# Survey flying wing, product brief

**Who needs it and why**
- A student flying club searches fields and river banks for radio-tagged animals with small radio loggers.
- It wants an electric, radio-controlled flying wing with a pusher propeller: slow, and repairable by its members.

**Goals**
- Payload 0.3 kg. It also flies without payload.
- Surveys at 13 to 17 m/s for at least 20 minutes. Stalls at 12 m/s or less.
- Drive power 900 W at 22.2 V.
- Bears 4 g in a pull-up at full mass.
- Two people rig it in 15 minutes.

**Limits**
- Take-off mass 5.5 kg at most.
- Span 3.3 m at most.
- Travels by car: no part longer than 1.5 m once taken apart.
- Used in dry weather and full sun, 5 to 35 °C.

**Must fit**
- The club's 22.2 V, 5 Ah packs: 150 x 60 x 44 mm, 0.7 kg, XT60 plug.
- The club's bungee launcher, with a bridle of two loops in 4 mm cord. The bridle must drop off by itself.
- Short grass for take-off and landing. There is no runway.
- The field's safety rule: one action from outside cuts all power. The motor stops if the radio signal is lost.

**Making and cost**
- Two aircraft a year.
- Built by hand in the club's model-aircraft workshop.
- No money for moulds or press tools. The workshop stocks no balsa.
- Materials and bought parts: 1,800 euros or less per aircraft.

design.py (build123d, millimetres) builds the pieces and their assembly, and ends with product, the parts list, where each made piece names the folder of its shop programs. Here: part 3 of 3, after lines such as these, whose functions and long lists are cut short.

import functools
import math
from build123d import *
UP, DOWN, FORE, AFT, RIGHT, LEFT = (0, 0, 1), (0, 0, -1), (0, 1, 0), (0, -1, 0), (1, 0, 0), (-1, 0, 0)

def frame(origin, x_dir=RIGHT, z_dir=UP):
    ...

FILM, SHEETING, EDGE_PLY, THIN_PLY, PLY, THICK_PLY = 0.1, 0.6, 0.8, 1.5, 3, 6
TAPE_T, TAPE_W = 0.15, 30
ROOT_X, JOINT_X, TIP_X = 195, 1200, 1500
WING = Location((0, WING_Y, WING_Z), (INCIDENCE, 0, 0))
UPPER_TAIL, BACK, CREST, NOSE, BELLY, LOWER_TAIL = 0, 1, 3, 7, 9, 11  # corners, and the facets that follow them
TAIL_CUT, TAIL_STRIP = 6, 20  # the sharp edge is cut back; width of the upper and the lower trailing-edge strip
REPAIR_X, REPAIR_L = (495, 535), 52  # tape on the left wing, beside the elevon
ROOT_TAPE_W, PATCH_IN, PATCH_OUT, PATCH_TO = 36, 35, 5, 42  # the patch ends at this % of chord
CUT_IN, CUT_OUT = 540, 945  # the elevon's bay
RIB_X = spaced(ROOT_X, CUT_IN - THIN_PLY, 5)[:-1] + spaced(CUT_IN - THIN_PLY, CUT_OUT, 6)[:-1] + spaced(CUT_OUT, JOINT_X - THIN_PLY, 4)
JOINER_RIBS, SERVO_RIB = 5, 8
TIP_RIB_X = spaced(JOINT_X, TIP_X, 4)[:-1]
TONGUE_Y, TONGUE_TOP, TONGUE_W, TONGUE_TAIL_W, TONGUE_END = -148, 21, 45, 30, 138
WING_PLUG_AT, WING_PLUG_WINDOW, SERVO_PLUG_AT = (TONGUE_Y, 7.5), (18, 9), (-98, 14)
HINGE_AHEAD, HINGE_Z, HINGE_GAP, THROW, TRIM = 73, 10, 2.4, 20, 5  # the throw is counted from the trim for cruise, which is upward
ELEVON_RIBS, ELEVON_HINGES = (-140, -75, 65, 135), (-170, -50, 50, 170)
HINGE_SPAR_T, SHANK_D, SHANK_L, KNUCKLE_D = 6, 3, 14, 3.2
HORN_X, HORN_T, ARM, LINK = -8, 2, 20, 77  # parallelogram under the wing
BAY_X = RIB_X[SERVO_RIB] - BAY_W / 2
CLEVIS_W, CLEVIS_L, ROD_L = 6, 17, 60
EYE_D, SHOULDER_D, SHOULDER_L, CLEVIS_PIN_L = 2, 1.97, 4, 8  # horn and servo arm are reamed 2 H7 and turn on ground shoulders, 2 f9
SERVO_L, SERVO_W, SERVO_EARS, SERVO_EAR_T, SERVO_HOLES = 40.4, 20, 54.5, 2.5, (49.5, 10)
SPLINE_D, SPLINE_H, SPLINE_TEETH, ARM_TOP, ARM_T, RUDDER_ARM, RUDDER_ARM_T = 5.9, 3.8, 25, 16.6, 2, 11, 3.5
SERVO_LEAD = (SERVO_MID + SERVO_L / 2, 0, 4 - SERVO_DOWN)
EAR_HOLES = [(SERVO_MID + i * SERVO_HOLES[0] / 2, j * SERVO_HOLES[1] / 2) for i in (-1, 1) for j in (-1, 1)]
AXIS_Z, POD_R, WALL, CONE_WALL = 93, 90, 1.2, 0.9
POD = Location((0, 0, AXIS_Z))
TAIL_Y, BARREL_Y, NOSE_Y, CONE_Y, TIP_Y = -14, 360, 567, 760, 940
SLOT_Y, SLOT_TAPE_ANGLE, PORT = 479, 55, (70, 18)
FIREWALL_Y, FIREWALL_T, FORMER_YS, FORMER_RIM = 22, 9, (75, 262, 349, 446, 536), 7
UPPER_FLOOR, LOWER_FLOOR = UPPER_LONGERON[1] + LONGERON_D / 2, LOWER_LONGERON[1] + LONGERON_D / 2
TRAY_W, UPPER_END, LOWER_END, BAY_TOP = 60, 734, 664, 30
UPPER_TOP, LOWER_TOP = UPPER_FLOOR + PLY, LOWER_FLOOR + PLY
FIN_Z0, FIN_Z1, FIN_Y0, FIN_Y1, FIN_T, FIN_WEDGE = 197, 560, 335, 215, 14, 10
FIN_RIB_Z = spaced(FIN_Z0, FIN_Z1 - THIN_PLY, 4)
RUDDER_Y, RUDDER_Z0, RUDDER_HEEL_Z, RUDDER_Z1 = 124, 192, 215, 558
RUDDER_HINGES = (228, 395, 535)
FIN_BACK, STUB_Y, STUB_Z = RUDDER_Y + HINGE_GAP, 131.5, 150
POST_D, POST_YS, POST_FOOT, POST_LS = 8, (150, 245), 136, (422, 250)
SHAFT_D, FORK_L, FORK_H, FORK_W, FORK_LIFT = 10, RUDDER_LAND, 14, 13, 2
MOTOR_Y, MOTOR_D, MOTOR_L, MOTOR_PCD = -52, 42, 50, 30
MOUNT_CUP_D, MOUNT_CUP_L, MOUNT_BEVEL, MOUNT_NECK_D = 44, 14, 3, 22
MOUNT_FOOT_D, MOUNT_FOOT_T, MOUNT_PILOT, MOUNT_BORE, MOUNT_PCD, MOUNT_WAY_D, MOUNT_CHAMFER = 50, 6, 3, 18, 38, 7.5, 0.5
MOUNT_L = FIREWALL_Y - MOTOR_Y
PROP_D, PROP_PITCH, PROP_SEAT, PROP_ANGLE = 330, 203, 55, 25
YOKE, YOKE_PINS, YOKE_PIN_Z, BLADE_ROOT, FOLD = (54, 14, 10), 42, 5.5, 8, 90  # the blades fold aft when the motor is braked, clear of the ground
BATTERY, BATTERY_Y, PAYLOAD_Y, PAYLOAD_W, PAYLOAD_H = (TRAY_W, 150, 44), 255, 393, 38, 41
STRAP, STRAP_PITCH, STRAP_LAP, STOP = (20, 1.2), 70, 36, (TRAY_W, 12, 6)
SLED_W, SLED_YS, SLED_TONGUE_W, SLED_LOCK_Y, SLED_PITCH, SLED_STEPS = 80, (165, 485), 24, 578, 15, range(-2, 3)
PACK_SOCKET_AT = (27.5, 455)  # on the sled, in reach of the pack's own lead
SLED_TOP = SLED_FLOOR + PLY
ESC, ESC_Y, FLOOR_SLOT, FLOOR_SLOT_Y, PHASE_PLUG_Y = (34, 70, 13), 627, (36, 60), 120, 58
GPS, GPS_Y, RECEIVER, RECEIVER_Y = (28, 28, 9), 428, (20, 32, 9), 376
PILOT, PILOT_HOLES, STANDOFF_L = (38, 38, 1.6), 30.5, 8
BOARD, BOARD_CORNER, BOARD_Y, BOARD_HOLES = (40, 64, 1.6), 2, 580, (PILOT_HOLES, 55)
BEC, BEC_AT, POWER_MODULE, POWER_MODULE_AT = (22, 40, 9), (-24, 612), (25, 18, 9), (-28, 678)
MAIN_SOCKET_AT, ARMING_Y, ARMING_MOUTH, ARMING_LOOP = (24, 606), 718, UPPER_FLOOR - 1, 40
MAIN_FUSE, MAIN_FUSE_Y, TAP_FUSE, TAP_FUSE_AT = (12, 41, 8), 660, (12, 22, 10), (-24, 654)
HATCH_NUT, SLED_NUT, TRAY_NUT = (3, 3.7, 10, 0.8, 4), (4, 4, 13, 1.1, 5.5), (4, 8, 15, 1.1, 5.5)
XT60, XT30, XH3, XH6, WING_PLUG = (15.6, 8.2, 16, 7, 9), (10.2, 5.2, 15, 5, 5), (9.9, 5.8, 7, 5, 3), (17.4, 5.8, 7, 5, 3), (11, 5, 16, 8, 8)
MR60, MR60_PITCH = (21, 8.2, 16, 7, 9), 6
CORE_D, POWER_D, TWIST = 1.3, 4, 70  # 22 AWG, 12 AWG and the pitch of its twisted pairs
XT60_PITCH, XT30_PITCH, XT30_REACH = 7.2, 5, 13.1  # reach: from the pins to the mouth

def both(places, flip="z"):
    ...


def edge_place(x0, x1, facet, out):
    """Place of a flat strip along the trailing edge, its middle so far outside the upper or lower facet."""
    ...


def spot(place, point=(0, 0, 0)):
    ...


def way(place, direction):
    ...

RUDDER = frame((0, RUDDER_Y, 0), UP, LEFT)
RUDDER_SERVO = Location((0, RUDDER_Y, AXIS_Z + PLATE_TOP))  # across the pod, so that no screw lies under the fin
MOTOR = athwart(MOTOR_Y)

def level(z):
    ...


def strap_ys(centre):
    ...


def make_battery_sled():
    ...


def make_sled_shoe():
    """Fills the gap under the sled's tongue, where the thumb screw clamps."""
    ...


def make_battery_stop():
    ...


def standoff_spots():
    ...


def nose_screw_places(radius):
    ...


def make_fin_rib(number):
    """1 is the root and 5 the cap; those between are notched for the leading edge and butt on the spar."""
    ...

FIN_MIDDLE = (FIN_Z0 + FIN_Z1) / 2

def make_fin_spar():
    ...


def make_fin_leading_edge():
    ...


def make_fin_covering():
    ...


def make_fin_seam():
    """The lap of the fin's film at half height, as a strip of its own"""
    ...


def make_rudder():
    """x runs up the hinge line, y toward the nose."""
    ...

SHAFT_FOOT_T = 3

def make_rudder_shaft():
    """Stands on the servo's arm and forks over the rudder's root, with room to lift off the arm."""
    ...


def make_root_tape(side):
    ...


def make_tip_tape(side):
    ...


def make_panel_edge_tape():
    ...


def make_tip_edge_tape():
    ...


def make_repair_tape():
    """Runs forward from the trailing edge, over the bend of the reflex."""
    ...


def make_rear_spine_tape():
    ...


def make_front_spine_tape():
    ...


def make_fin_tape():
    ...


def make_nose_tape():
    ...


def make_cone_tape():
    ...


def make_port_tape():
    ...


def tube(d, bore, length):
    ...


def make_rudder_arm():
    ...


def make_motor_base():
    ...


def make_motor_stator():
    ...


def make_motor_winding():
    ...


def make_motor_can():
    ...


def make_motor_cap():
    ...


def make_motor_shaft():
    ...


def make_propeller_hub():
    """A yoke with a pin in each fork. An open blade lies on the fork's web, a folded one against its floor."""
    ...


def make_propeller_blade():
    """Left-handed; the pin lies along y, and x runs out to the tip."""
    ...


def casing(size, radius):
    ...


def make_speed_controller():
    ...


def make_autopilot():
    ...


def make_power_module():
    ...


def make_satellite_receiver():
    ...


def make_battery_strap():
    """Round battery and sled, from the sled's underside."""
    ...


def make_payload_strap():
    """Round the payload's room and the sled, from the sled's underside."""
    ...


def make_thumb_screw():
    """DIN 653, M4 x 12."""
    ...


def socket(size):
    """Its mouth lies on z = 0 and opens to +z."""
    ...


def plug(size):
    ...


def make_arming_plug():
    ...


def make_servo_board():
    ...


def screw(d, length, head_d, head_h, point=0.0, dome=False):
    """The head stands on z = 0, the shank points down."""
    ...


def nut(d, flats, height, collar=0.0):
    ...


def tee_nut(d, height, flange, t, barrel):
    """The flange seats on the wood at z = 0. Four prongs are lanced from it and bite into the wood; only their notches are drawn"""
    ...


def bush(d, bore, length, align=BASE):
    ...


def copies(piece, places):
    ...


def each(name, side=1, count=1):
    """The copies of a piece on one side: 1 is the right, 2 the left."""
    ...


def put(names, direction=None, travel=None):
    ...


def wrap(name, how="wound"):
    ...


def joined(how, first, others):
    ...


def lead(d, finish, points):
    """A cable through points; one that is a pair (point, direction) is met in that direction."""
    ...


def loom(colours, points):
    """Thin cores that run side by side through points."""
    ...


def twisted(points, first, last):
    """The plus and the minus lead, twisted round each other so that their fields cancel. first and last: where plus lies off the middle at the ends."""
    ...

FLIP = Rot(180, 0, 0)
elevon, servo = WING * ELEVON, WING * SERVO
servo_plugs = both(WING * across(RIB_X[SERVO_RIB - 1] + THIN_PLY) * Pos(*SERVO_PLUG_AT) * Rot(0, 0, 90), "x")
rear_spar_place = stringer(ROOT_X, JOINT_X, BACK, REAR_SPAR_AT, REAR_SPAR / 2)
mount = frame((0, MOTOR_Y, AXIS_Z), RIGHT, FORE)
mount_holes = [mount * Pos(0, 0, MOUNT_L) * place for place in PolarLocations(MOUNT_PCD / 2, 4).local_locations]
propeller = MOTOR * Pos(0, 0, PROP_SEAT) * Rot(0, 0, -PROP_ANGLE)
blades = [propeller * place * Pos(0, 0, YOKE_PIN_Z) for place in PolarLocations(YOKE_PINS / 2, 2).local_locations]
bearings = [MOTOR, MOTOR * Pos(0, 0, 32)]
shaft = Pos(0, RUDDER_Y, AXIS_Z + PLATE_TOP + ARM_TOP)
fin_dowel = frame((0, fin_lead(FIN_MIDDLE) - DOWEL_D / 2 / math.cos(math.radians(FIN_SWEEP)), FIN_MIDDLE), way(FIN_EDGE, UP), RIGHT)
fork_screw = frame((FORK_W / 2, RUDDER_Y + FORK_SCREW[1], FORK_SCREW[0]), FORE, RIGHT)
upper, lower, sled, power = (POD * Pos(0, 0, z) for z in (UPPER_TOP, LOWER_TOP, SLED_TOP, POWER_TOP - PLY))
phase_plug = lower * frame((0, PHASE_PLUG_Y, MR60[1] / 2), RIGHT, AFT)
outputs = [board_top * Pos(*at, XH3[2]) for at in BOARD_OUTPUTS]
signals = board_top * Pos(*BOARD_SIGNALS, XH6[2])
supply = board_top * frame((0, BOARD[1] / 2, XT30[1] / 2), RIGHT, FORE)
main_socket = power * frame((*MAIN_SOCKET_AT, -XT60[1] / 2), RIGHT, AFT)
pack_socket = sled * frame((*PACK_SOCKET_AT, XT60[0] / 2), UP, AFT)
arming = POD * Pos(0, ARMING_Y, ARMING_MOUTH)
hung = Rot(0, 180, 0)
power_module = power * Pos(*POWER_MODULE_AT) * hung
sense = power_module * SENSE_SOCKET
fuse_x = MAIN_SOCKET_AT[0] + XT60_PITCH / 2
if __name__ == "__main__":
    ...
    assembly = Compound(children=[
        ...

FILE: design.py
        *copies(screw(4, 16, 7, 4), [place * Pos(0, 0, FIREWALL_T + 0.8) for place in mount_holes]),  # Mount bolt
        *copies(screw(4, 20, 7, 4), [mount * Pos(0, 0, MOUNT_CUP_L) * at for at in PolarLocations(MOTOR_PCD / 2, 4, 45).local_locations]),  # Motor screw
        MOTOR * make_motor_base(),  # Motor base-1
        MOTOR * make_motor_stator(),  # Motor stator-1
        MOTOR * make_motor_winding(),  # Motor winding-1
        *copies(bush(13, 7.7, 4), bearings),  # Motor bearing outer ring
        *copies(bush(7.6, 5, 4), bearings),  # Motor bearing inner ring
        MOTOR * make_motor_shaft(),  # Motor shaft-1
        MOTOR * make_motor_can(),  # Motor can-1
        MOTOR * make_motor_cap(),  # Motor cap-1
        propeller * make_propeller_hub(),  # Propeller hub-1
        *copies(make_propeller_blade(), blades),  # Propeller blade
        propeller * Pos(0, 0, YOKE[2]) * bush(12, 6.4, 1.6),  # Propeller washer-1
        propeller * Pos(0, 0, YOKE[2] + 1.6) * nut(6, 10, 5.2, 1.8),  # Propeller nut-1

        level(FIN_RIB_Z[0] + THIN_PLY / 2) * make_fin_rib(1),  # Fin rib 1-1
        level(FIN_RIB_Z[1] + THIN_PLY / 2) * make_fin_rib(2),  # Fin rib 2-1
        level(FIN_RIB_Z[2] + THIN_PLY / 2) * make_fin_rib(3),  # Fin rib 3-1
        level(FIN_RIB_Z[3] + THIN_PLY / 2) * make_fin_rib(4),  # Fin rib 4-1
        level(FIN_RIB_Z[4] + THIN_PLY / 2) * make_fin_rib(5),  # Fin rib 5-1
        frame((0, FIN_BACK + HINGE_SPAR_T / 2, FIN_MIDDLE), UP, AFT) * make_fin_spar(),  # Fin spar-1
        fin_dowel * make_fin_leading_edge(),  # Fin leading edge-1
        Pos(0, POST_YS[0], POST_FOOT) * tube(POST_D, 6, POST_LS[0]),  # Rear fin post-1
        Pos(0, POST_YS[1], POST_FOOT) * tube(POST_D, 6, POST_LS[1]),  # Front fin post-1
        Location() * make_fin_covering(),  # Fin covering-1
        Location() * make_fin_seam(),  # Fin seam-1
        RUDDER * make_rudder(),  # Rudder-1
        shaft * make_rudder_shaft(),  # Rudder shaft-1
        RUDDER_SERVO * Rot(0, 0, 90) * make_rudder_arm(),  # Rudder servo arm-1
        *copies(screw(2, 6, 3.8, 2), [shaft * Pos(k * RUDDER_ARM, 0, SHAFT_FOOT_T) for k in (1, -1)]),  # Shaft screw
        fork_screw * screw(2, 16, 3.8, 2),  # Fork screw-1
        fork_screw * Pos(0, 0, -FORK_W) * FLIP * nut(2, 4, 1.6, 0.6),  # Fork nut-1
        *copies(screw(2.9, 9.5, 5.6, 2.4, 2.3, True), [RUDDER_SERVO * Pos(*at, SERVO_EAR_T) for at in EAR_HOLES]),  # Rudder servo screw

        sled * Pos(0, 0, -PLY / 2) * make_battery_sled(),  # Battery sled-1
        lower * Pos(0, 0, THIN_PLY / 2) * make_sled_shoe(),  # Sled shoe-1
        sled * Pos(0, SLED_LOCK_Y) * make_thumb_screw(),  # Sled screw-1
        lower * Pos(0, SLED_LOCK_Y, -PLY) * FLIP * tee_nut(*SLED_NUT),  # Sled nut-1
        *copies(make_battery_stop(), [sled * Pos(0, BATTERY_Y + k * (BATTERY[1] + STOP[1] + 3) / 2, STOP[2] / 2) for k in (-1, 1)]),  # Battery stop
        sled * Pos(0, BATTERY_Y) * casing(BATTERY, 4),  # Battery-1
        *copies(make_battery_strap(), [sled * Pos(0, y, -PLY) for y in strap_ys(BATTERY_Y)]),  # Battery strap
        *copies(make_payload_strap(), [sled * Pos(0, y, -PLY) for y in strap_ys(PAYLOAD_Y)]),  # Payload strap
        lower * Pos(0, ESC_Y, -PLY) * FLIP * make_speed_controller(),  # Speed controller-1
        phase_plug * socket(MR60),  # Phase socket-1
        phase_plug * plug(MR60),  # Phase plug-1
        power * Pos(fuse_x, MAIN_FUSE_Y) * hung * casing(MAIN_FUSE, 2),  # Main fuse-1
        power * Pos(*TAP_FUSE_AT) * hung * Rot(0, 0, 90) * casing(TAP_FUSE, 2),  # Regulator fuse-1
        power * Pos(*BEC_AT) * hung * casing(BEC, 2),  # Regulator-1
        power_module * make_power_module(),  # Power module-1
        upper * Pos(0, GPS_Y) * make_satellite_receiver(),  # Satellite receiver-1
        upper * Pos(0, RECEIVER_Y) * casing(RECEIVER, 1),  # Radio receiver-1
        upper * Pos(0, SLOT_Y, STANDOFF_L) * make_autopilot(),  # Autopilot-1
        upper * Pos(0, BOARD_Y, STANDOFF_L) * make_servo_board(),  # Servo board-1
        *copies(nut(3, 5.5, STANDOFF_L), [upper * Pos(*at) for at in standoff_spots()]),  # Standoff
        *copies(screw(3, 6, 5.6, 2.4, dome=True), [upper * Pos(*at) * end for end in (Pos(0, 0, -PLY) * FLIP, Pos(0, 0, STANDOFF_L + BOARD[2])) for at in standoff_spots()]),  # Standoff screw
        *copies(socket(XH3), outputs),  # Output socket
        *copies(plug(XH3), outputs),  # Output plug
        signals * socket(XH6),  # Signal socket-1
        *copies(plug(XH6), [signals, sense]),  # Signal plug
        supply * socket(XT30),  # Supply socket-1
        supply * plug(XT30),  # Supply plug-1
        *copies(socket(XT60), [main_socket, arming, pack_socket]),  # Power socket
        *copies(plug(XT60), [main_socket, pack_socket]),  # Battery plug
        arming * make_arming_plug(),  # Arming plug-1

        WING * make_root_tape(1),  # Right root tape-1
        WING * make_root_tape(-1),  # Left root tape-1
        WING * make_tip_tape(1),  # Right tip tape-1
        WING * make_tip_tape(-1),  # Left tip tape-1
        *copies(make_panel_edge_tape(), both(WING * edge_place(CUT_OUT, JOINT_X, UPPER_TAIL, FILM + TAPE_T / 2))),  # Panel edge tape
        *copies(make_tip_edge_tape(), both(WING * edge_place(JOINT_X, TIP_X, UPPER_TAIL, FILM + TAPE_T / 2))),  # Tip edge tape
        WING * make_repair_tape(),  # Repair tape-1
        Location() * make_rear_spine_tape(),  # Rear spine tape-1
        Location() * make_front_spine_tape(),  # Front spine tape-1
        Location() * make_fin_tape(),  # Fin tape-1
        POD * make_nose_tape(),  # Nose tape-1
        POD * make_cone_tape(),  # Cone tape-1
        POD * make_port_tape(),  # Port tape-1
    ])

    RED, WHITE, TURQUOISE, CYAN, LIME, BLUE = "#e2153c", "#eef0f4", "#1098ae", "#19c4f0", "#b6ec12", "#1b2f8f"

    def made(material, finish, *names, **more):
        return {name: {"folder": name.lower().replace(" ", "_"), "material": material, "finish": finish, **more} for name in names}

    def bought(what, material, finish, grams, **more):
        return {"bought": what, "material": material, "finish": finish, "grams": grams, **more}

    def thread(d, pitch, start, end, male=False):
        return {"male": male, "d": d, "pitch": pitch, "from": list(start), "to": list(end)}

    def tape(width, grams):
        return bought(f"black vinyl adhesive tape, {width} mm, cut from the roll", "PVC", "#1b1e26 plastic", grams, flexible=True)

    def cloth_tape(grams):
        return bought("black cloth adhesive tape, 60 mm, cut from the roll", "PVC", "#1b1e26 plastic", grams, flexible=True)

    def pronged(size, grams):
        d, height, _, t = size[:4]
        return bought(f"tee nut M{d} x {height}, four prongs, steel", "mild steel", "zinc steel", grams, threads=[thread(d, {3: 0.5, 4: 0.7}[d], (0, 0, t - height), (0, 0, t))])

    SERVO_UNIT = "digital servo 40 x 20, metal gears, 6 V, 1 N m, 2 A at stall, with its arms"
    MOTOR_UNIT = "brushless outrunner motor 4250, 500 KV, 22.2 V, 900 W, 60 A peak, shaft 5, M6 propeller stud"
    PROPELLER_UNIT = "folding two-blade pusher propeller 13 x 8 inch, left-handed, on a 42 mm yoke, bore 6, to 11,000 rpm"
    HINGE_UNIT = "pinned nylon hinge point 3 mm"
    RIBS = [f"Rib {k + 1}" for k in range(len(RIB_X))]
    FIN_RIBS = [f"Fin rib {k + 1}" for k in range(len(FIN_RIB_Z))]
    SIDES = {1: "Right", 2: "Left"}

    pieces = {
        **made("plywood", "plywood", *RIBS, *FIN_RIBS[:-1], "Shear web", "Inner trailing edge", "Outer trailing edge", "Servo plate", "Sleeve cap", "Tongue", "Nut keeper",
               "Right upper sheeting", "Left upper sheeting", "Right lower sheeting", "Left lower sheeting", "Tip rib", "Tip web", "Tip trailing edge", "Elevon horn",
               "Inner rib", "Rudder servo plate", "Firewall", "Tail former", "Wing former", "Pod former", "Fin deck", "Electronics tray", "Battery tray",
               "Power tray", "Tray pad", "Battery sled", "Sled shoe", "Battery stop", "Centre rib"),
        **made("spruce", "spruce", "Spar cap", "Rear spar", "Tip spar cap", "Tip rear spar"),
        **made("cedar", "pine", "Leading edge", "Tip leading edge", "Fin leading edge", "Fin spar"),
        **made("cedar", "black paint", "Hinge spar", "Elevon spar"),
        **made("cedar", "#d9c9b4 paint", "Rudder"),
        **made("plywood", "black paint", "Elevon rib"),
        **made("plywood", f"{WHITE} paint", "End rib"),
        **made("plywood", f"{TURQUOISE} paint", FIN_RIBS[-1]),
        **made("plywood", f"{CYAN} paint", "Elevon upper skin", "Elevon lower skin", "Elevon edge"),
        **made("PET", f"{RED} plastic", "Right panel covering", "Left panel covering", flexible=True),
        **made("PET", f"{WHITE} plastic", "Tip covering", flexible=True),
        **made("PET", f"{TURQUOISE} plastic", "Fin covering", flexible=True),
        **made("PET", "#0c7f96 plastic", "Fin seam", flexible=True),
        **made("PA12", f"{RED} paint", "Right centre shell", "Left centre shell", "Pod barrel"),
        **made("PA12", "#1b1e26 plastic", "Skid"),
        **made("PA12", "#e8e2c8 plastic", "Inlet grille"),
        **made("ASA", f"{LIME} plastic", "Nose barrel", "Nose cone"),
        **made("PETG", f"{RED} plastic", "Right servo hatch", "Left servo hatch"),
        **made("PA12", "white plastic", "Rudder shaft"),
        **made("aluminium 6061-T6", "#1e9a50 paint", "Motor mount"),
        **made("FR4", "green plastic", "Servo board"),
        "Wing joiner": bought("roll-wrapped carbon tube 25 x 22, cut to length", "carbon fibre", "black plastic", 160),
        "Centre sleeve": bought("phenolic wing tube sleeve for 25 mm, 390 long", "phenolic laminate", "#8a5a32 plastic", 32),
        "Panel sleeve": bought("phenolic wing tube sleeve for 25 mm, 278 long", "phenolic laminate", "#8a5a32 plastic", 23),
        "Locating pin": bought("carbon rod 8 mm, cut to length", "carbon fibre", "black plastic", 7),
        "Tip rod": bought("carbon tube 6 x 4, 145 long", "carbon fibre", "black plastic", 3.5),
        "Upper longeron": bought("carbon tube 6 x 4, 712 long", "carbon fibre", "black plastic", 17),
        "Lower longeron": bought("carbon tube 6 x 4, 642 long", "carbon fibre", "black plastic", 15.5),
        "Rear fin post": bought("carbon tube 8 x 6, 422 long", "carbon fibre", "black plastic", 14),
        "Front fin post": bought("carbon tube 8 x 6, 250 long", "carbon fibre", "black plastic", 8.5),
        "Hinge fork": bought(HINGE_UNIT, "PA6", "white plastic", 0.3),
        "Hinge eye": bought(HINGE_UNIT, "PA6", "white plastic", 0.2),
        "Servo case": bought(SERVO_UNIT, "pa6, glass-filled", "black plastic", 53.8),
        "Servo output": bought(SERVO_UNIT, "brass", "brass", 1.2),
        "Elevon servo arm": bought(SERVO_UNIT, "pom", "white plastic", 1),
        "Rudder servo arm": bought("double servo arm for a 25-tooth spline, tapped M2, with its screw", "aluminium", "aluminium", 2,
                                   threads=[thread(2, 0.4, (0, k * RUDDER_ARM, ARM_TOP), (0, k * RUDDER_ARM, ARM_TOP - RUDDER_ARM_T)) for k in (-1, 1)]),
        "Clevis": bought("aluminium clevis M3 for an M2 pin screw", "aluminium", "aluminium", 1.4,
                         threads=[thread(3, 0.5, (CLEVIS_L, 0, 0), (7.5, 0, 0)), thread(2, 0.4, (0, 0, -HORN_T / 2 - 0.1), (0, 0, -CLEVIS_W / 2))]),

        "Clevis pin": bought("socket shoulder screw, ground shoulder 2 f9 x 4, thread M2 x 4", "stainless steel", "steel", 0.35,
                             threads=[thread(2, 0.4, (0, 0, -SHOULDER_L), (0, 0, -CLEVIS_PIN_L), True)]),
        "Motor base": bought(MOTOR_UNIT, "aluminium", f"{BLUE} paint", 30,
                             threads=[thread(4, 0.7, at.position, at.position + Vector(0, 0, 7)) for at in PolarLocations(MOTOR_PCD / 2, 4, 45).local_locations]),
        "Motor stator": bought(MOTOR_UNIT, "electrical steel", "steel", 58),
        "Motor winding": bought(MOTOR_UNIT, "copper", "copper", 33),
        "Motor bearing outer ring": bought(MOTOR_UNIT, "steel", "steel", 1.7),
        "Motor bearing inner ring": bought(MOTOR_UNIT, "steel", "steel", 0.7),
        "Motor shaft": bought(MOTOR_UNIT, "steel", "steel", 8),
        "Motor can": bought(MOTOR_UNIT, "steel", "#d5dcec paint", 62),
        "Motor cap": bought(MOTOR_UNIT, "aluminium", f"{BLUE} paint", 22, threads=[thread(6, 1, (0, 0, PROP_SEAT + 22), (0, 0, PROP_SEAT + 6), True)]),
        "Propeller hub": bought(PROPELLER_UNIT, "aluminium", "black paint", 16),
        "Propeller blade": bought(PROPELLER_UNIT, "pa6, glass-filled", "black plastic", 12),
        "Battery": bought("lithium polymer pack 6S, 22.2 V, 5 Ah, 30 C, with XT60 and balance leads", "lithium polymer", "#2a4fa0 plastic", 700),
        "Battery strap": bought("hook-and-loop strap 20 x 250", "fabric", "black fabric", 5, flexible=True),
        "Payload strap": bought("hook-and-loop strap 20 x 200", "fabric", "black fabric", 4, flexible=True),
        "Speed controller": bought("brushless speed controller 80 A, 6S, with brake and low-voltage cut-off", "electronics", "#202020 plastic", 80),
        "Regulator": bought("switching regulator 6S to 6 V, 8 A, 12 A peak, short-circuit proof", "electronics", "#2a4fa0 plastic", 22),
        "Power module": bought("power module 6S, 60 A, senses voltage and current, gives 5.3 V 3 A", "electronics", "#202020 plastic", 12),
        "Satellite receiver": bought("GNSS receiver with compass, 5 V, 28 x 28", "electronics", "#c8b88a plastic", 16),
        "Radio receiver": bought("2.4 GHz radio receiver, 5 V, serial output, failsafe", "electronics", "black plastic", 7),
        "Autopilot": bought("fixed-wing autopilot board with gyros and barometer, 5.3 V in, 30.5 mm pattern", "electronics", "#202830 plastic", 10),
        "Standoff": bought("brass hexagon standoff M3 x 8, female-female", "brass", "brass", 1.3, threads=[thread(3, 0.5, (0, 0, 0), (0, 0, STANDOFF_L))]),
        "Output socket": bought("JST XH header, 3 pins, 3 A", "PA6", "white plastic", 0.3),
        "Output plug": bought("JST XH plug, 3 pins, 3 A", "PA6", "white plastic", 0.3),
        "Signal socket": bought("JST XH header, 6 pins, 3 A", "PA6", "white plastic", 0.6),
        "Signal plug": bought("JST XH plug, 6 pins, 3 A", "PA6", "white plastic", 0.5),
        "Supply socket": bought("XT30 board socket, angled, 15 A", "PA6", "yellow plastic", 1),
        "Supply plug": bought("XT30 plug, 15 A", "PA6", "yellow plastic", 1),
        "Power socket": bought("XT60 socket, 60 A", "PA6", "yellow plastic", 3.5),
        "Battery plug": bought("XT60 plug, 60 A", "PA6", "yellow plastic", 3.5),
        "Arming plug": bought("XT60 arming plug with wire loop, 60 A", "PA6", "#d8d4c8 plastic", 8),
        "Phase socket": bought("MR60 three-pole socket, 60 A", "PA6", "yellow plastic", 4.5),
        "Phase plug": bought("MR60 three-pole plug, 60 A", "PA6", "yellow plastic", 4.5),
        "Main fuse": bought("strip fuse 70 A, 32 V, bolted between ring lugs, in its sleeve", "PA6", "black plastic", 12),
        "Regulator fuse": bought("in-line holder with mini blade fuse 5 A, 32 V", "PA6", "black plastic", 5),
        **{name: bought("knurled thumb screw DIN 653 M4 x 12", "stainless steel", "steel", 6.5, threads=[thread(4, 0.7, (0, 0, 0), (0, 0, -12), True)]) for name in ("Sled screw", "Tray screw")},
        "Hatch nut": pronged(HATCH_NUT, 0.6), "Sled nut": pronged(SLED_NUT, 1.3), "Tray nut": pronged(TRAY_NUT, 2),
        "Wing socket": bought("keyed servo socket, 3 pins at 2.54 mm, 3 A", "PA6", "black plastic", 0.8),
        "Wing plug": bought("keyed servo plug, 3 pins at 2.54 mm, 3 A", "PA6", "black plastic", 0.6),
        "Right root tape": tape(ROOT_TAPE_W, 3.5), "Left root tape": tape(ROOT_TAPE_W, 3.5),
        "Right tip tape": tape(PATCH_IN + PATCH_OUT, 1), "Left tip tape": tape(PATCH_IN + PATCH_OUT, 1),
        "Panel edge tape": tape(TAIL_STRIP, 0.9), "Tip edge tape": tape(TAIL_STRIP, 1),
        "Nose tape": tape(TAPE_W, 5), "Cone tape": tape(TAPE_W, 4), "Port tape": tape(TAPE_W, 1.5), "Repair tape": tape(REPAIR_X[1] - REPAIR_X[0], 0.4),
        "Rear spine tape": cloth_tape(2), "Front spine tape": cloth_tape(3), "Fin tape": cloth_tape(3.5),
        **{name: {"bought": size} for name, size in {
            "Wing screw": "ISO7380 M4x25", "Wing nut": "ISO10511 M4", "Hatch screw": "ISO7380 M3x8", "Servo screw": "TAPPING 3.5x9.5",
            "Clevis lock nut": "ISO4032 M2", "Pushrod": "ROD M3x60", "Pushrod nut": "ISO4032 M3", "Nose insert": "INSERT M3x4", "Nose screw": "ISO10642 M3x8",
            "Mount washer": "ISO7089 M4", "Mount bolt": "ISO4762 M4x16", "Motor screw": "ISO4762 M4x20",
            "Propeller washer": "ISO7089 M6", "Propeller nut": "ISO7040 M6", "Shaft screw": "ISO4762 M2x6", "Fork screw": "ISO4762 M2x16", "Fork nut": "ISO10511 M2",
            "Rudder servo screw": "TAPPING 2.9x9.5", "Standoff screw": "ISO7045 M3x6"}.items()},
    }
    pieces["Motor mount"]["threads"] = [thread(4, 0.7, at.position + Vector(0, 0, MOUNT_L), at.position + Vector(0, 0, MOUNT_L - MOUNT_FOOT_T))
                                        for at in PolarLocations(MOUNT_PCD / 2, 4).local_locations]

    bodies, joins, joints, loops, drives, wing_steps, rigging = {"frame": []}, [], [], [], [], [], []
    for n, side in SIDES.items():
        sign, low = 3 - 2 * n, side.lower()
        hand = lambda v: Vector(sign * v.X, v.Y, v.Z)
        one = lambda name: f"{name}-{n}"
        up, down, fore, aft, out, inward = (hand(way(WING, v)) for v in (UP, DOWN, FORE, AFT, RIGHT, LEFT))
        back, axis = hand(way(elevon, AFT)), hand(way(elevon, RIGHT))
        ribs, tip_ribs, elevon_ribs = [one(rib) for rib in RIBS], each("Tip rib", n, len(TIP_RIB_X)), each("Elevon rib", n, len(ELEVON_RIBS) + 2)
        caps, tip_caps, rods, nuts = each("Spar cap", n, 2), each("Tip spar cap", n, 2), each("Tip rod", n, 2), each("Wing nut", n, 2)
        inner_edges, outer_edges, tip_edges = (each(f"{name} trailing edge", n, 2) for name in ("Inner", "Outer", "Tip"))
        forks, eyes = each("Hinge fork", n, len(ELEVON_HINGES)), each("Hinge eye", n, len(ELEVON_HINGES))
        links, pins, locks, jams = (each(name, n, 2) for name in ("Clevis", "Clevis pin", "Clevis lock nut", "Pushrod nut"))
        skins, servo_socket, servo_plug = [one("Elevon upper skin"), one("Elevon lower skin")], f"Wing socket-{n + 2}", f"Wing plug-{n + 2}"
        *sheeting, covering, hatch, shell = (f"{side} {name}-1" for name in ("upper sheeting", "lower sheeting", "panel covering", "servo hatch", "centre shell"))

        bodies[f"{low} elevon"] = [one("Elevon spar"), one("Elevon horn"), one("Elevon edge"), *elevon_ribs, *skins, *eyes]
        bodies[f"{low} servo arm"] = [one("Servo output"), one("Elevon servo arm")]
        bodies[f"{low} pushrod"] = [one("Pushrod"), *links, *pins, *locks, *jams]
        # Pushrod and elevon have no range of their own: the parallelogram gives them the servo's
        pivot = lambda y, z: {"at": list(hand(spot(elevon, (HORN_X, y, z)))), "axis": list(axis * sign)}
        joints += [{"name": f"{low} elevon servo", "type": "hinge", "on": "frame", "moves": f"{low} servo arm", **pivot(LINK, 0), "range": [-THROW - TRIM, THROW]},
                   {"name": f"{low} pushrod", "type": "hinge", "on": f"{low} servo arm", "moves": f"{low} pushrod", **pivot(LINK, -ARM)},
                   {"name": f"{low} elevon", "type": "hinge", "on": "frame", "moves": f"{low} elevon", **pivot(0, 0)}]
        loops += [{"between": [f"{low} pushrod", f"{low} elevon"], **pivot(0, -ARM)}]
        drives += [{"joint": f"{low} elevon servo", "by": [one("Servo case"), one("Servo output")], "rated": 0.5, "peak": 1.0, "speed": 350}]

        for spar in (one("Shear web"), *caps, one("Rear spar"), one("Leading edge"), *sheeting, covering):
            joins += joined("glue", spar, ribs)
        for spar in (one("Tip web"), *tip_caps, one("Tip rear spar"), one("Tip leading edge"), *tip_edges, one("Tip covering")):
            joins += joined("glue", spar, tip_ribs)
        for rod in rods:
            joins += joined("glue", rod, ribs[-2:] + tip_ribs[:2])
        for skin_name in skins:
            joins += joined("glue", skin_name, [one("Elevon spar"), one("Elevon horn"), one("Elevon edge"), *elevon_ribs])
        joins += joined("press", servo_socket, [servo_plug]) + joined("press", one("Wing socket"), [one("Wing plug")]) + joined("press", one("Servo plate"), each("Hatch nut", n, 4))
        for first, others in {
            one("Shear web"): caps, sheeting[0]: [caps[0], covering], sheeting[1]: [caps[1], covering], one("Leading edge"): [*sheeting, covering],
            **{edge: [*ribs[:6], covering] for edge in inner_edges}, **{edge: [*ribs[11:], covering] for edge in outer_edges}, one("Tip covering"): tip_edges,
            one("Hinge spar"): [*ribs[6:11], *forks, covering], one("Servo plate"): [*ribs[SERVO_RIB - 1:SERVO_RIB + 1], covering],
            one("Rear spar"): [covering], servo_socket: [ribs[SERVO_RIB - 1]],
            one("Panel sleeve"): ribs[:JOINER_RIBS], one("Sleeve cap"): [ribs[JOINER_RIBS - 1]],
            one("Locating pin"): ribs[:2], one("Tongue"): [*ribs[:2], one("Nut keeper")], one("Nut keeper"): nuts,
            one("Tip web"): tip_caps, one("End rib"): [*tip_caps, one("Tip rear spar"), one("Tip leading edge"), one("Tip covering")], ribs[-1]: tip_ribs[:1],
            one("Elevon spar"): [one("Elevon horn"), *elevon_ribs, *eyes], one("Centre rib"): [shell, "Centre sleeve-1", one("Wing socket")],
            one("Inner rib"): ["Tail former-1", "Wing former-1", "Rudder servo plate-1", "Centre sleeve-1"],
            shell: ["Firewall-1", "Tail former-1", "Wing former-1", "Pod former-1", "Pod barrel-1", "Skid-1", "Fin rib 1-1"],
            f"{side} root tape-1": [covering, shell], f"{side} tip tape-1": [covering, one("Tip covering")], one("Panel edge tape"): [covering], one("Tip edge tape"): [one("Tip covering")],
        }.items():
            joins += joined("glue", first, others)

        wing_steps += [
            {"group": f"{low} tip", "steps": [
                put(tip_caps[1]), put(one("Tip web"), up, 40), put(tip_ribs, up, 50), put(tip_caps[0], up, 30), put(one("Tip rear spar"), hand(way(WING * rear_spar_place, UP)), 30),
                put(one("Tip leading edge"), fore, 30), put(tip_edges[0], down, 30), put(tip_edges[1], up, 30),
                put(rods, inward, 100), put(one("End rib"), out, 20), wrap(one("Tip covering"))]},
            {"group": f"{low} elevon frame", "steps": [
                put(one("Elevon spar")), put([one("Elevon horn"), *elevon_ribs], back, 100), put(skins[0], up, 30), put(one("Elevon edge"), back, 40), put(skins[1], down, 40)]},
            {"group": f"{low} hatch", "steps": [
                put(hatch), put([one("Servo case"), one("Servo output"), one("Elevon servo arm")], up, 60), put(each("Servo screw", n, 4), axis, 60)]},
            {"group": f"{low} servo plate", "steps": [put(one("Servo plate")), put(each("Hatch nut", n, 4), up, 20)]},
            {"group": f"{low} link", "steps": [put(one("Pushrod")), put(jams[0], back, 30), put(links[0], back, 30), put(jams[1], -back, 30), put(links[1], -back, 30)]},
            {"group": f"{low} panel", "steps": [
                put(caps[1]), put(one("Shear web"), up, 50), put(ribs, up, 60), put(caps[0], up, 30), put(one("Rear spar"), hand(way(WING * rear_spar_place, UP)), 30),
                put(one("Leading edge"), fore, 30), put([inner_edges[0], outer_edges[0]], down, 30), put([inner_edges[1], outer_edges[1]], up, 30),
                put(one("Hinge spar"), up, 50), put(f"@{low} servo plate", down, 30),
                {"put": [servo_socket], "path": [list(inward * 4), list(up * 50)]}, put(one("Panel sleeve"), inward, 300), put(one("Sleeve cap"), up, 60),
                put(one("Locating pin"), inward, 100), put(one("Tongue"), inward, 100), put(one("Nut keeper"), down, 40), put(nuts, down, 40),
                put(sheeting[0], up, 40), put(sheeting[1], down, 40), wrap(covering),
                put(f"@{low} tip", out, 90), wrap(f"{side} tip tape-1"), put([one("Panel edge tape"), one("Tip edge tape")], up, 40),
                *[put([fork, eye], back, 110) for fork, eye in zip(forks, eyes)], {"put": [f"@{low} elevon frame"], "path": [list(back * (SHANK_L + 1)), list(down * 60)]},
                {"put": [servo_plug], "path": [list(out * 18), list(down * 40)]}, put(f"@{low} hatch", down, 50), put(each("Hatch screw", n, 4), down, 30),
                put(f"@{low} link", down, 30), put(pins, axis, 30), put(locks, -axis, 30)]},
        ]
        rigging += [put(one("Wing plug"), out, 20), put(f"@{low} panel", out, 300), put(each("Wing screw", n, 2), up, 50), wrap(f"{side} root tape-1")]

    motor_fixed = ["Motor base-1", "Motor stator-1", "Motor winding-1", *each("Motor bearing outer ring", 1, 2)]
    motor_turning = ["Motor shaft-1", "Motor can-1", "Motor cap-1", *each("Motor bearing inner ring", 1, 2)]
    rudder_forks, rudder_eyes = ([f"{name}-{2 * len(ELEVON_HINGES) + k + 1}" for k in range(len(RUDDER_HINGES))] for name in ("Hinge fork", "Hinge eye"))
    fin_ribs, posts = [f"{name}-1" for name in FIN_RIBS], ["Rear fin post-1", "Front fin post-1"]
    longerons, formers = each("Upper longeron", 1, 2) + each("Lower longeron", 1, 2), ["Tail former-1", "Wing former-1", *each("Pod former", 1, 3)]
    board_sockets, board_plugs = [*each("Output socket", 1, 4), "Signal socket-1", "Supply socket-1"], [*each("Output plug", 1, 4), "Signal plug-1", "Supply plug-1"]
    receivers, power_parts = ["Satellite receiver-1", "Radio receiver-1"], ["Regulator-1", "Regulator fuse-1", "Power module-1", "Main fuse-1"]
    propeller_parts, spine_tapes = ["Propeller hub-1", *each("Propeller blade", 1, 2)], ["Rear spine tape-1", "Fin tape-1", "Front spine tape-1"]
    bodies["rudder"] = ["Rudder-1", "Rudder shaft-1", "Servo output-3", "Rudder servo arm-1", *each("Shaft screw", 1, 2), "Fork screw-1", "Fork nut-1", *rudder_eyes]
    bodies["propeller"] = [*motor_turning, "Propeller hub-1", "Propeller washer-1", "Propeller nut-1"]
    # The fin's lever is too short to outweigh the pod in a sideslip, so the autopilot holds the heading with the rudder
    # The propeller turns anticlockwise from behind: its drag tightens the nut
    joints += [{"name": "rudder", "type": "hinge", "on": "frame", "moves": "rudder", "at": [0, RUDDER_Y, FIN_Z0], "axis": list(UP), "range": [-THROW, THROW]},
               {"name": "propeller", "type": "hinge", "on": "frame", "moves": "propeller", "at": [0, MOTOR_Y, AXIS_Z], "axis": list(AFT)}]
    stops = []
    for n, place in enumerate(blades, 1):  # flung open by their speed, folded by the airstream
        bodies[f"blade {n}"] = [f"Propeller blade-{n}"]
        joints += [{"name": f"blade {n}", "type": "hinge", "on": "propeller", "moves": f"blade {n}", "at": list(place.position), "axis": list(way(place, AFT)),
                    "range": [0, FOLD], "holds_by": "load"}]
        stops += [{"joint": f"blade {n}", "at": angle, "between": [f"Propeller blade-{n}", "Propeller hub-1"]} for angle in (0, FOLD)]
    drives += [{"joint": "rudder", "by": ["Servo case-3", "Servo output-3"], "rated": 0.5, "peak": 1.0, "speed": 350},
               {"joint": "propeller", "by": ["Motor stator-1", "Motor can-1"], "rated": 0.8, "peak": 1.1, "speed": 54000}]

    for longeron in longerons:
        joins += joined("glue", longeron, ["Firewall-1", *formers])
    for first, others in {
        "Battery tray-1": [*formers, "Firewall-1"], "Battery sled-1": ["Sled shoe-1", *each("Battery stop", 1, 2), "Power socket-3"],
        "Fin deck-1": ["Wing former-1", *posts], "Right centre shell-1": ["Left centre shell-1", *spine_tapes[:2]], "Left centre shell-1": spine_tapes[:2],
        spine_tapes[2]: spine_tapes[:2], "Repair tape-1": ["Left panel covering-1"], "Power tray-1": [*longerons[:2], "Tray pad-1", *each("Power socket", 1, 2)],
        "Pod barrel-1": [*formers[2:], "Skid-1", "Nose tape-1", "Port tape-1"], "Nose barrel-1": ["Nose cone-1", "Inlet grille-1", "Nose tape-1", "Cone tape-1"],
        "Rear fin post-1": fin_ribs[:4], "Front fin post-1": fin_ribs[:3], "Fin spar-1": [*fin_ribs, *rudder_forks], "Fin leading edge-1": [fin_ribs[0], fin_ribs[-1]],
        "Fin covering-1": [*fin_ribs, "Fin spar-1", "Fin leading edge-1", "Fin seam-1"], "Rudder-1": rudder_eyes,
    }.items():
        joins += joined("glue", first, others)
    joins += joined("glue", "Battery tray-1", longerons[2:]) + joined("glue", "Fin deck-1", longerons[:2])
    joins += joined("glue", "Electronics tray-1", receivers) + joined("glue", "Power tray-1", power_parts) + joined("glue", "Battery tray-1", ["Speed controller-1", "Phase socket-1"])
    joins += joined("press", "Nose barrel-1", each("Nose insert", 1, 4)) + joined("press", "Battery tray-1", ["Sled nut-1"]) + joined("press", "Power tray-1", ["Tray nut-1"])
    joins += [[a, b, "press"] for a, b in zip([*board_sockets, *each("Power socket", 1, 3), "Phase socket-1", "Power module-1"],
                                              [*board_plugs, "Battery plug-1", "Arming plug-1", "Battery plug-2", "Phase plug-1", "Signal plug-2"])]
    joins += joined("press", "Servo output-3", ["Rudder servo arm-1"])  # pushed on the spline and held by its screw
    joins += joined("solder", "Servo board-1", board_sockets)
    for strap in each("Battery strap", 1, 2):
        joins += joined("tie", strap, ["Battery-1", "Battery sled-1"])
    for strap in each("Payload strap", 1, 2):
        joins += joined("tie", strap, ["Battery sled-1"])

    radial = [way(place, UP) for place in nose_screw_places(0)]
    # Screws in metal threads without a lock nut, the thumb, hatch and nose screws apart, go in with thread locker
    order = [
        *wing_steps,
        {"group": "drive", "steps": [
            put("Motor mount-1"), put(motor_fixed + motor_turning, AFT, 20), put(each("Motor screw", 1, 4), FORE, 90),
            put("Firewall-1", FORE, 20), put(each("Mount washer", 1, 4), FORE, 20), put(each("Mount bolt", 1, 4), FORE, 30)]},
        {"group": "fin", "steps": [
            put(fin_ribs[0]), put(posts, UP, 80), put(fin_ribs[1], UP, 290), put(fin_ribs[2], UP, 200), put(fin_ribs[3], UP, 110), put("Fin spar-1", AFT, 30), put("Fin leading edge-1", FORE, 40),
            put(fin_ribs[4], UP, 20), wrap("Fin covering-1"), wrap("Fin seam-1"),
            *[put([fork, eye], AFT, 30) for fork, eye in zip(rudder_forks, rudder_eyes)], put("Rudder-1", AFT, 30)]},
        {"group": "pack", "steps": [
            put("Battery sled-1"), put("Sled shoe-1", DOWN, 20), put(each("Battery stop", 1, 2), UP, 20), put("Battery-1", UP, 60),
            *[wrap(strap, "tied") for strap in each("Battery strap", 1, 2) + each("Payload strap", 1, 2)], put("Power socket-3", UP, 30), put("Battery plug-2", AFT, 15)]},
        {"group": "board", "steps": [put("Servo board-1"), put(board_sockets, UP, 20)]},
        {"group": "avionics", "steps": [
            put("Electronics tray-1"), put(receivers, UP, 20), put(each("Standoff", 1, 8), UP, 20), put(each("Standoff screw", 1, 8), DOWN, 30),
            put(["Autopilot-1", "@board"], UP, 40), put(each("Standoff screw", 2, 8), UP, 30), put("Signal plug-1", UP, 30)]},
        {"group": "power", "steps": [
            put("Power tray-1"), put(["Tray pad-1", "Power socket-2"], UP, 30), put(["Tray nut-1", "Power socket-1", *power_parts], DOWN, 30)]},
        {"group": "nose", "steps": [
            put("Nose barrel-1"), *[put(name, heading, 20) for name, heading in zip(each("Nose insert", 1, 4), radial)],
            {"put": ["Inlet grille-1"], "path": [[0, 0, -40], [0, -220, 0]]}, put("Nose cone-1", FORE, 30), wrap("Cone tape-1")]},
        put("Rudder servo plate-1"), put("Inner rib-1", RIGHT, 20), put("Inner rib-2", LEFT, 20), put("Tail former-1", AFT, 20), put("Wing former-1", FORE, 20),
        put("Centre sleeve-1", RIGHT, 300), put(["Servo case-3", "Servo output-3"], UP, 100), put(each("Rudder servo screw", 1, 4), UP, 120),
        put("Rudder servo arm-1", UP, 100), put("Rudder shaft-1", UP, 100), put(each("Shaft screw", 1, 2), UP, 100),
        put(longerons, FORE, 260), *[put(name, FORE, UPPER_END + 10 - y) for name, y in zip(formers[2:], FORMER_YS[2:])], put("@drive", AFT, 30),
        put("Battery tray-1", FORE, 720), put("Fin deck-1", UP, 50), put("@power", DOWN, 30), put(["Speed controller-1", "Sled nut-1"], DOWN, 50),
        {"put": ["Phase socket-1"], "path": [[0, 0, 12], [100, 0, 0]]}, {"put": ["Phase plug-1"], "path": [[0, -10, 0], [0, 0, 12], [100, 0, 0]]},
        put("Right centre shell-1", RIGHT, 220), put("Left centre shell-1", LEFT, 220), put("Centre rib-1", RIGHT, 20), put("Centre rib-2", LEFT, 20),
        put("Wing socket-1", RIGHT, 30), put("Wing socket-2", LEFT, 30), put("Pod barrel-1", FORE, 400), put("Skid-1", DOWN, 30), put("@fin", UP, 90),
        put("Fork screw-1", RIGHT, 30), put("Fork nut-1", LEFT, 30), *[wrap(name) for name in spine_tapes],
        put("@avionics", FORE, 400), put("Tray screw-1", UP, 30), put(board_plugs[:4], UP, 30), put(["Supply plug-1", "Signal plug-2"], FORE, 15),
        put("@pack", FORE, 600), {"put": ["Sled screw-1"], "path": [[0, 0, 20], [100, 0, 0]]}, {"put": ["Battery plug-1"], "path": [[0, -10, 0], [0, 0, -20], [100, 0, 0]]},
        put("@nose", FORE, 220), *[put(name, heading, 20) for name, heading in zip(each("Nose screw", 1, 4), radial)], wrap("Nose tape-1"), put("Port tape-1", UP, 50),
        put("Wing joiner-1", RIGHT, 700), *rigging, put("Repair tape-1", UP, 30),
        put(propeller_parts, AFT, 40), put("Propeller washer-1", AFT, 30), put("Propeller nut-1", AFT, 30), put("Arming plug-1", UP, 50),
    ]

    # Electrics
    # Main rail, 22.2 V, 45 A (60 A peak): battery, XT60 on the sled, extension, XT60 on the power tray, 70 A fuse and arming plug in the plus lead, power module,
    # 80 A speed controller with low-voltage cut-off, three phases under the floor, MR60, motor. The 12 AWG pairs are twisted, and pass 80 mm under the compass.
    # The pack is charged out of the aircraft, through its balance lead
    # Servo rail, 6 V, 8 A (12 A peak): from the power module's output, 5 A fuse, regulator, XT30, servo board; 2 A at stall for each of three servos,
    # each behind a resettable fuse of its own.
    # Autopilot rail, 5.3 V, 3 A: from the power module, by six cores that also carry the pack's voltage and current. A servo's fault does not reach it.
    # Sensor rail, 5 V, 0.3 A: from the autopilot to the radio receiver (four cores) and the satellite receiver (six, with the compass's I2C).
    # Pulses: autopilot, ribbon, servo board; outputs 1 and 2 through the wing plugs to the elevon servos, 3 to the rudder servo, 4 to the speed controller.
    # Each servo reads its own potentiometer; the motor has no sensor and is braked by its controller.
    # Stop: throttle cut and failsafe stop the pulses. The arming plug is the main switch: pulled from outside, it cuts all four drives and every load on the pack.
    at_upper = lambda x, y, z: spot(upper, (x, y, z))
    at_lower = lambda x, y, z: spot(lower, (x, y, z))
    at_pod = lambda x, y, z: spot(POD, (x, y, z))
    at_power = lambda x, y, z=-XT60[1] / 2: spot(power, (x, y, z))
    pole, lane, beside = XT60_PITCH / 2, TRAY_W / 2 + 4, -SLED_W / 2 - 7
    esc_z, cups_y, pack_x, pack_z = LOWER_FLOOR - 7.5, MAIN_SOCKET_AT[1] + XT60[2], PACK_SOCKET_AT[0], SLED_TOP + XT60[0] / 2
    (module_x, module_y), (bec_x, bec_y), (tap_x, tap_y) = POWER_MODULE_AT, BEC_AT, TAP_FUSE_AT
    module_in, module_out = (module_x + k * POWER_MODULE[0] / 2 for k in (1, -1))
    servo_cores, serial_cores = ("brown", "red", "orange"), ("black", "red", "white", "yellow")
    six_cores, pilot_z = (*serial_cores, "green", "blue"), STANDOFF_L + 4
    phases = ((1, "red rubber"), (0, "yellow rubber"), (-1, "black rubber"))

    def from_board(k, x, z):
        """From output k up, over the board's edge and aft beside the tray."""
        start, sign = spot(outputs[k], (0, 0, XH3[4])), math.copysign(1, x)
        return [[start, UP], [start + Vector(sign * 9, 0, 9), (sign, 0, 0)], [at_upper(x, start.Y - 14, z + 15), (sign * 0.2, -1, -0.7)],
                *[[at_upper(x, y, z), AFT] for y in (FORMER_YS[-1] - 12, 400, 240)]]

    cables = [
        *twisted([[at_pod(pack_x - 2, BATTERY_Y + BATTERY[1] / 2, SLED_TOP + 14), FORE], at_pod(pack_x, PAYLOAD_Y, pack_z), [spot(pack_socket, (0, 0, XT60[4])), FORE]], (0, 0, pole), (0, 0, pole)),
        *twisted([[spot(pack_socket, (0, 0, -XT60[2])), FORE], at_pod(pack_x, FORMER_YS[-1], pack_z), at_pod(38, 572, -22), at_pod(56, 574, 4), at_pod(40, 570, 28),
                  [spot(main_socket, (0, 0, XT60[4])), FORE]], (0, 0, pole), (pole, 0, 0)),  # with slack for the sled's travel
        lead(POWER_D, "red rubber", [[at_power(fuse_x, y), FORE] for y in (cups_y, MAIN_FUSE_Y - MAIN_FUSE[1] / 2)]),
        lead(POWER_D, "red rubber", [[at_power(fuse_x, MAIN_FUSE_Y + MAIN_FUSE[1] / 2), FORE], [at_power(pole, ARMING_Y - XT60[1] / 2), FORE]]),
        lead(POWER_D, "red rubber", [[at_power(-pole, ARMING_Y - XT60[1] / 2), AFT], [at_power(module_in + 13, module_y + pole + 13), AFT], [at_power(module_in, module_y + pole), LEFT]]),
        lead(POWER_D, "black rubber", [[at_power(fuse_x - XT60_PITCH, cups_y), FORE], at_power(13, 655), [at_power(module_in, module_y - pole), LEFT]]),
        *twisted([[at_power(module_out, module_y), LEFT], at_pod(-68, module_y + 4, 8), at_pod(-48, 700, -32), at_pod(-12, 696, esc_z),
                  [at_pod(0, ESC_Y + ESC[1] / 2, esc_z), AFT]], (0, pole, 0), (pole, 0, 0)),
        *[lead(3.5, finish, [[at_pod(k * MR60_PITCH, ESC_Y - ESC[1] / 2, esc_z), AFT], *[[at_pod(k * MR60_PITCH, y, esc_z - 7), AFT] for y in (FORMER_YS[-1] + 10, 400, FLOOR_SLOT_Y + 50)],
                             [spot(phase_plug, (k * MR60_PITCH, 0, -MR60[2] - 16)), AFT], [spot(phase_plug, (k * MR60_PITCH, 0, -MR60[2])), AFT]]) for k, finish in phases],
        *[lead(3.5, finish, [[spot(phase_plug, (k * MR60_PITCH, 0, MR60[4])), AFT], [at_lower(k * 6, FIREWALL_Y - 6, 5.5), AFT], [at_pod(k * 5, TAIL_Y, -20), AFT],
                             [at_pod(k * 5, MOTOR_Y + 8, -35), AFT], [at_pod(k * 4, MOTOR_Y - 6, -MOTOR_D / 2), UP]]) for k, finish in phases],
        lead(1.8, "red plastic", [[at_power(module_out, module_y + pole, -7.5), LEFT], at_power(module_out - 8, module_y - 6, -14), at_power(module_out - 7, tap_y + 5, -9),
                                  [at_power(tap_x - TAP_FUSE[1] / 2, tap_y), RIGHT]]),
        lead(1.8, "red plastic", [[at_power(tap_x + TAP_FUSE[1] / 2, tap_y), RIGHT], [at_power(tap_x + 17, tap_y - 6), AFT], [at_power(bec_x + 5, bec_y + BEC[1] / 2), AFT]]),
        lead(1.8, "black plastic", [[at_power(module_out, module_y - pole, -1.5), LEFT], [at_power(module_out - 6, module_y - 12, -2), AFT], at_power(module_out - 2, tap_y - 7),
                                    [at_power(bec_x - 5, bec_y + BEC[1] / 2), AFT]]),
        # Plus goes to the XT30's left pole, pad 2 of the board
        *[lead(1.8, finish, [[at_power(bec_x + k * 1.2, bec_y - BEC[1] / 2), AFT], [at_power(-37, 580 - k), LEFT], [at_power(-50 - k, 594, 4), (0, 1, 0.5)], [at_upper(-42 - k, 628, 8), (0.4, 1, 0.3)],
                             [at_upper(-16, 641 + k, 12), RIGHT], [spot(supply, (k * XT30_PITCH / 2, 0, XT30[4])), AFT]]) for k, finish in ((-1, "red plastic"), (1, "black plastic"))],
        lead(1.2, "grey plastic", [[spot(signals, (0, 0, XH6[4])), UP], [spot(signals, (0, -5, XH6[4] + 4.5)), AFT],
                                   [at_upper(2, FORMER_YS[-1] - 4, 22), AFT], [at_upper(5, SLOT_Y + PILOT[1] / 2, pilot_z), AFT]]),
        *loom(six_cores, [[spot(sense, (0, 0, XH6[4])), FORE], [at_power(-38, 709), LEFT], [at_power(-48, 698, 6), (0, -1, 0.7)], at_upper(-36, 664, 2),
                          *[[at_upper(-23.5, y, 3), AFT] for y in (620, FORMER_YS[-1] - 2)], [at_upper(-5, SLOT_Y + PILOT[1] / 2, pilot_z), AFT]]),
        *loom(six_cores, [[at_upper(5, SLOT_Y - PILOT[1] / 2, pilot_z), AFT], [at_upper(5, GPS_Y + GPS[1] / 2, 3), AFT]]),
        *loom(serial_cores, [[at_upper(-4, SLOT_Y - PILOT[1] / 2, pilot_z), AFT], [at_upper(-19, GPS_Y + 10, 6), AFT], [at_upper(-19, GPS_Y - 12, 5), AFT],
                             [at_upper(-4, RECEIVER_Y + RECEIVER[1] / 2, 5), AFT]]),
        *loom(servo_cores, [*from_board(2, lane + 4, 8), at_upper(lane + 4, 196, 6), [at_upper(lane + 4, 172, -20), DOWN], [at_pod(lane + 4, 150, -14), AFT], [spot(RUDDER_SERVO, SERVO_LEAD), LEFT]]),
        *loom(("black", "white"), [*from_board(3, -lane, 7)[:2], [at_pod(beside - 10, 586, 45), DOWN], [at_pod(beside, 600, esc_z + 10), DOWN], [at_pod(-ESC[0] / 2, 605, esc_z - 3), RIGHT]]),
    ]
    for k, sign in enumerate((1, -1)):
        hand = lambda v: Vector(sign * v.X, v.Y, v.Z)
        in_panel = lambda x, y, z: hand(spot(WING, (x, y, z)))
        cables += [
            *loom(servo_cores, [*from_board(k, sign * lane, 7), (sign * (lane + 9), 200, AXIS_Z + UPPER_TOP + 3), (sign * 56, 172, AXIS_Z + UPPER_TOP), in_panel(100, TONGUE_Y + 2, 20),
                                [in_panel(TONGUE_END - 5, *WING_PLUG_AT), (sign, 0, 0)], [in_panel(ROOT_X - WING_PLUG[2], *WING_PLUG_AT), (sign, 0, 0)]]),
            *loom(servo_cores, [[in_panel(ROOT_X + WING_PLUG[4], *WING_PLUG_AT), (sign, 0, 0)],  # slack in the first bay lets the plug be drawn out
                                [in_panel(ROOT_X + 20, TONGUE_Y - 14, 8), AFT], [in_panel(ROOT_X + 34, TONGUE_Y - 56, 8), (sign, 0, 0)], [in_panel(ROOT_X + 48, TONGUE_Y - 14, 8), FORE],
                                [in_panel(RIB_X[1] - 3, *WING_PLUG_AT), (sign, 0, 0)], [in_panel(RIB_X[1] + 8, *WING_PLUG_AT), (sign, 0, 0)], in_panel(RIB_X[2], TONGUE_Y + 2, 13),
                                in_panel(RIB_X[4], TONGUE_Y + 6, 14), in_panel(RIB_X[5], -125, 14), in_panel(RIB_X[6], -104, 14), [spot(servo_plugs[k], (0, 0, -WING_PLUG[2])), (sign, 0, 0)]]),
            *loom(servo_cores, [[spot(servo_plugs[k], (0, 0, WING_PLUG[4])), (sign, 0, 0)], [in_panel(BAY_X - 10, -90, 18), FORE], [in_panel(BAY_X - 19, -81, 17), (-sign, 0, 0)],
                                [in_panel(BAY_X - 25, -90, 10), (sign * 0.3, -1, -0.4)], [hand(spot(servo, SERVO_LEAD)), hand(way(servo, LEFT))]]),  # a loop lets the hatch drop
        ]

    def flight(right, left, rudder, turns, seconds):
        return {"move": {"right elevon servo": right, "left elevon servo": left, "rudder": rudder, "propeller": 360 * turns}, "seconds": seconds, "steady": True}

    product = {
        "name": "Flying-wing UAV with pusher propeller",
        "yearly": 2,
        "pieces": pieces,
        "bodies": bodies,
        "joins": joins,
        "joints": joints,
        "stops": stops,
        "loops": loops,
        "drives": drives,
        "tools": [{"on": "Battery sled-1", "at": [0, PAYLOAD_Y, AXIS_Z + SLED_TOP], "payload_kg": 0.3}],
        "balances": True,
        "cables": cables,
        "order": order,
        "show": [flight(0, 0, 0, 1, 0.8), flight(-THROW, -THROW, 0, 3, 0.9), flight(THROW, THROW, 0, 6, 1.2), flight(-THROW, THROW, THROW, 9, 1.2),
                 flight(THROW, -THROW, -THROW, 12, 1.2), flight(0, 0, 0, 14, 0.9)],
        "spec": {"grams": 3700, "size": [2 * TIP_X, None, None], "volts": 22.2, "watts": 900},
    }
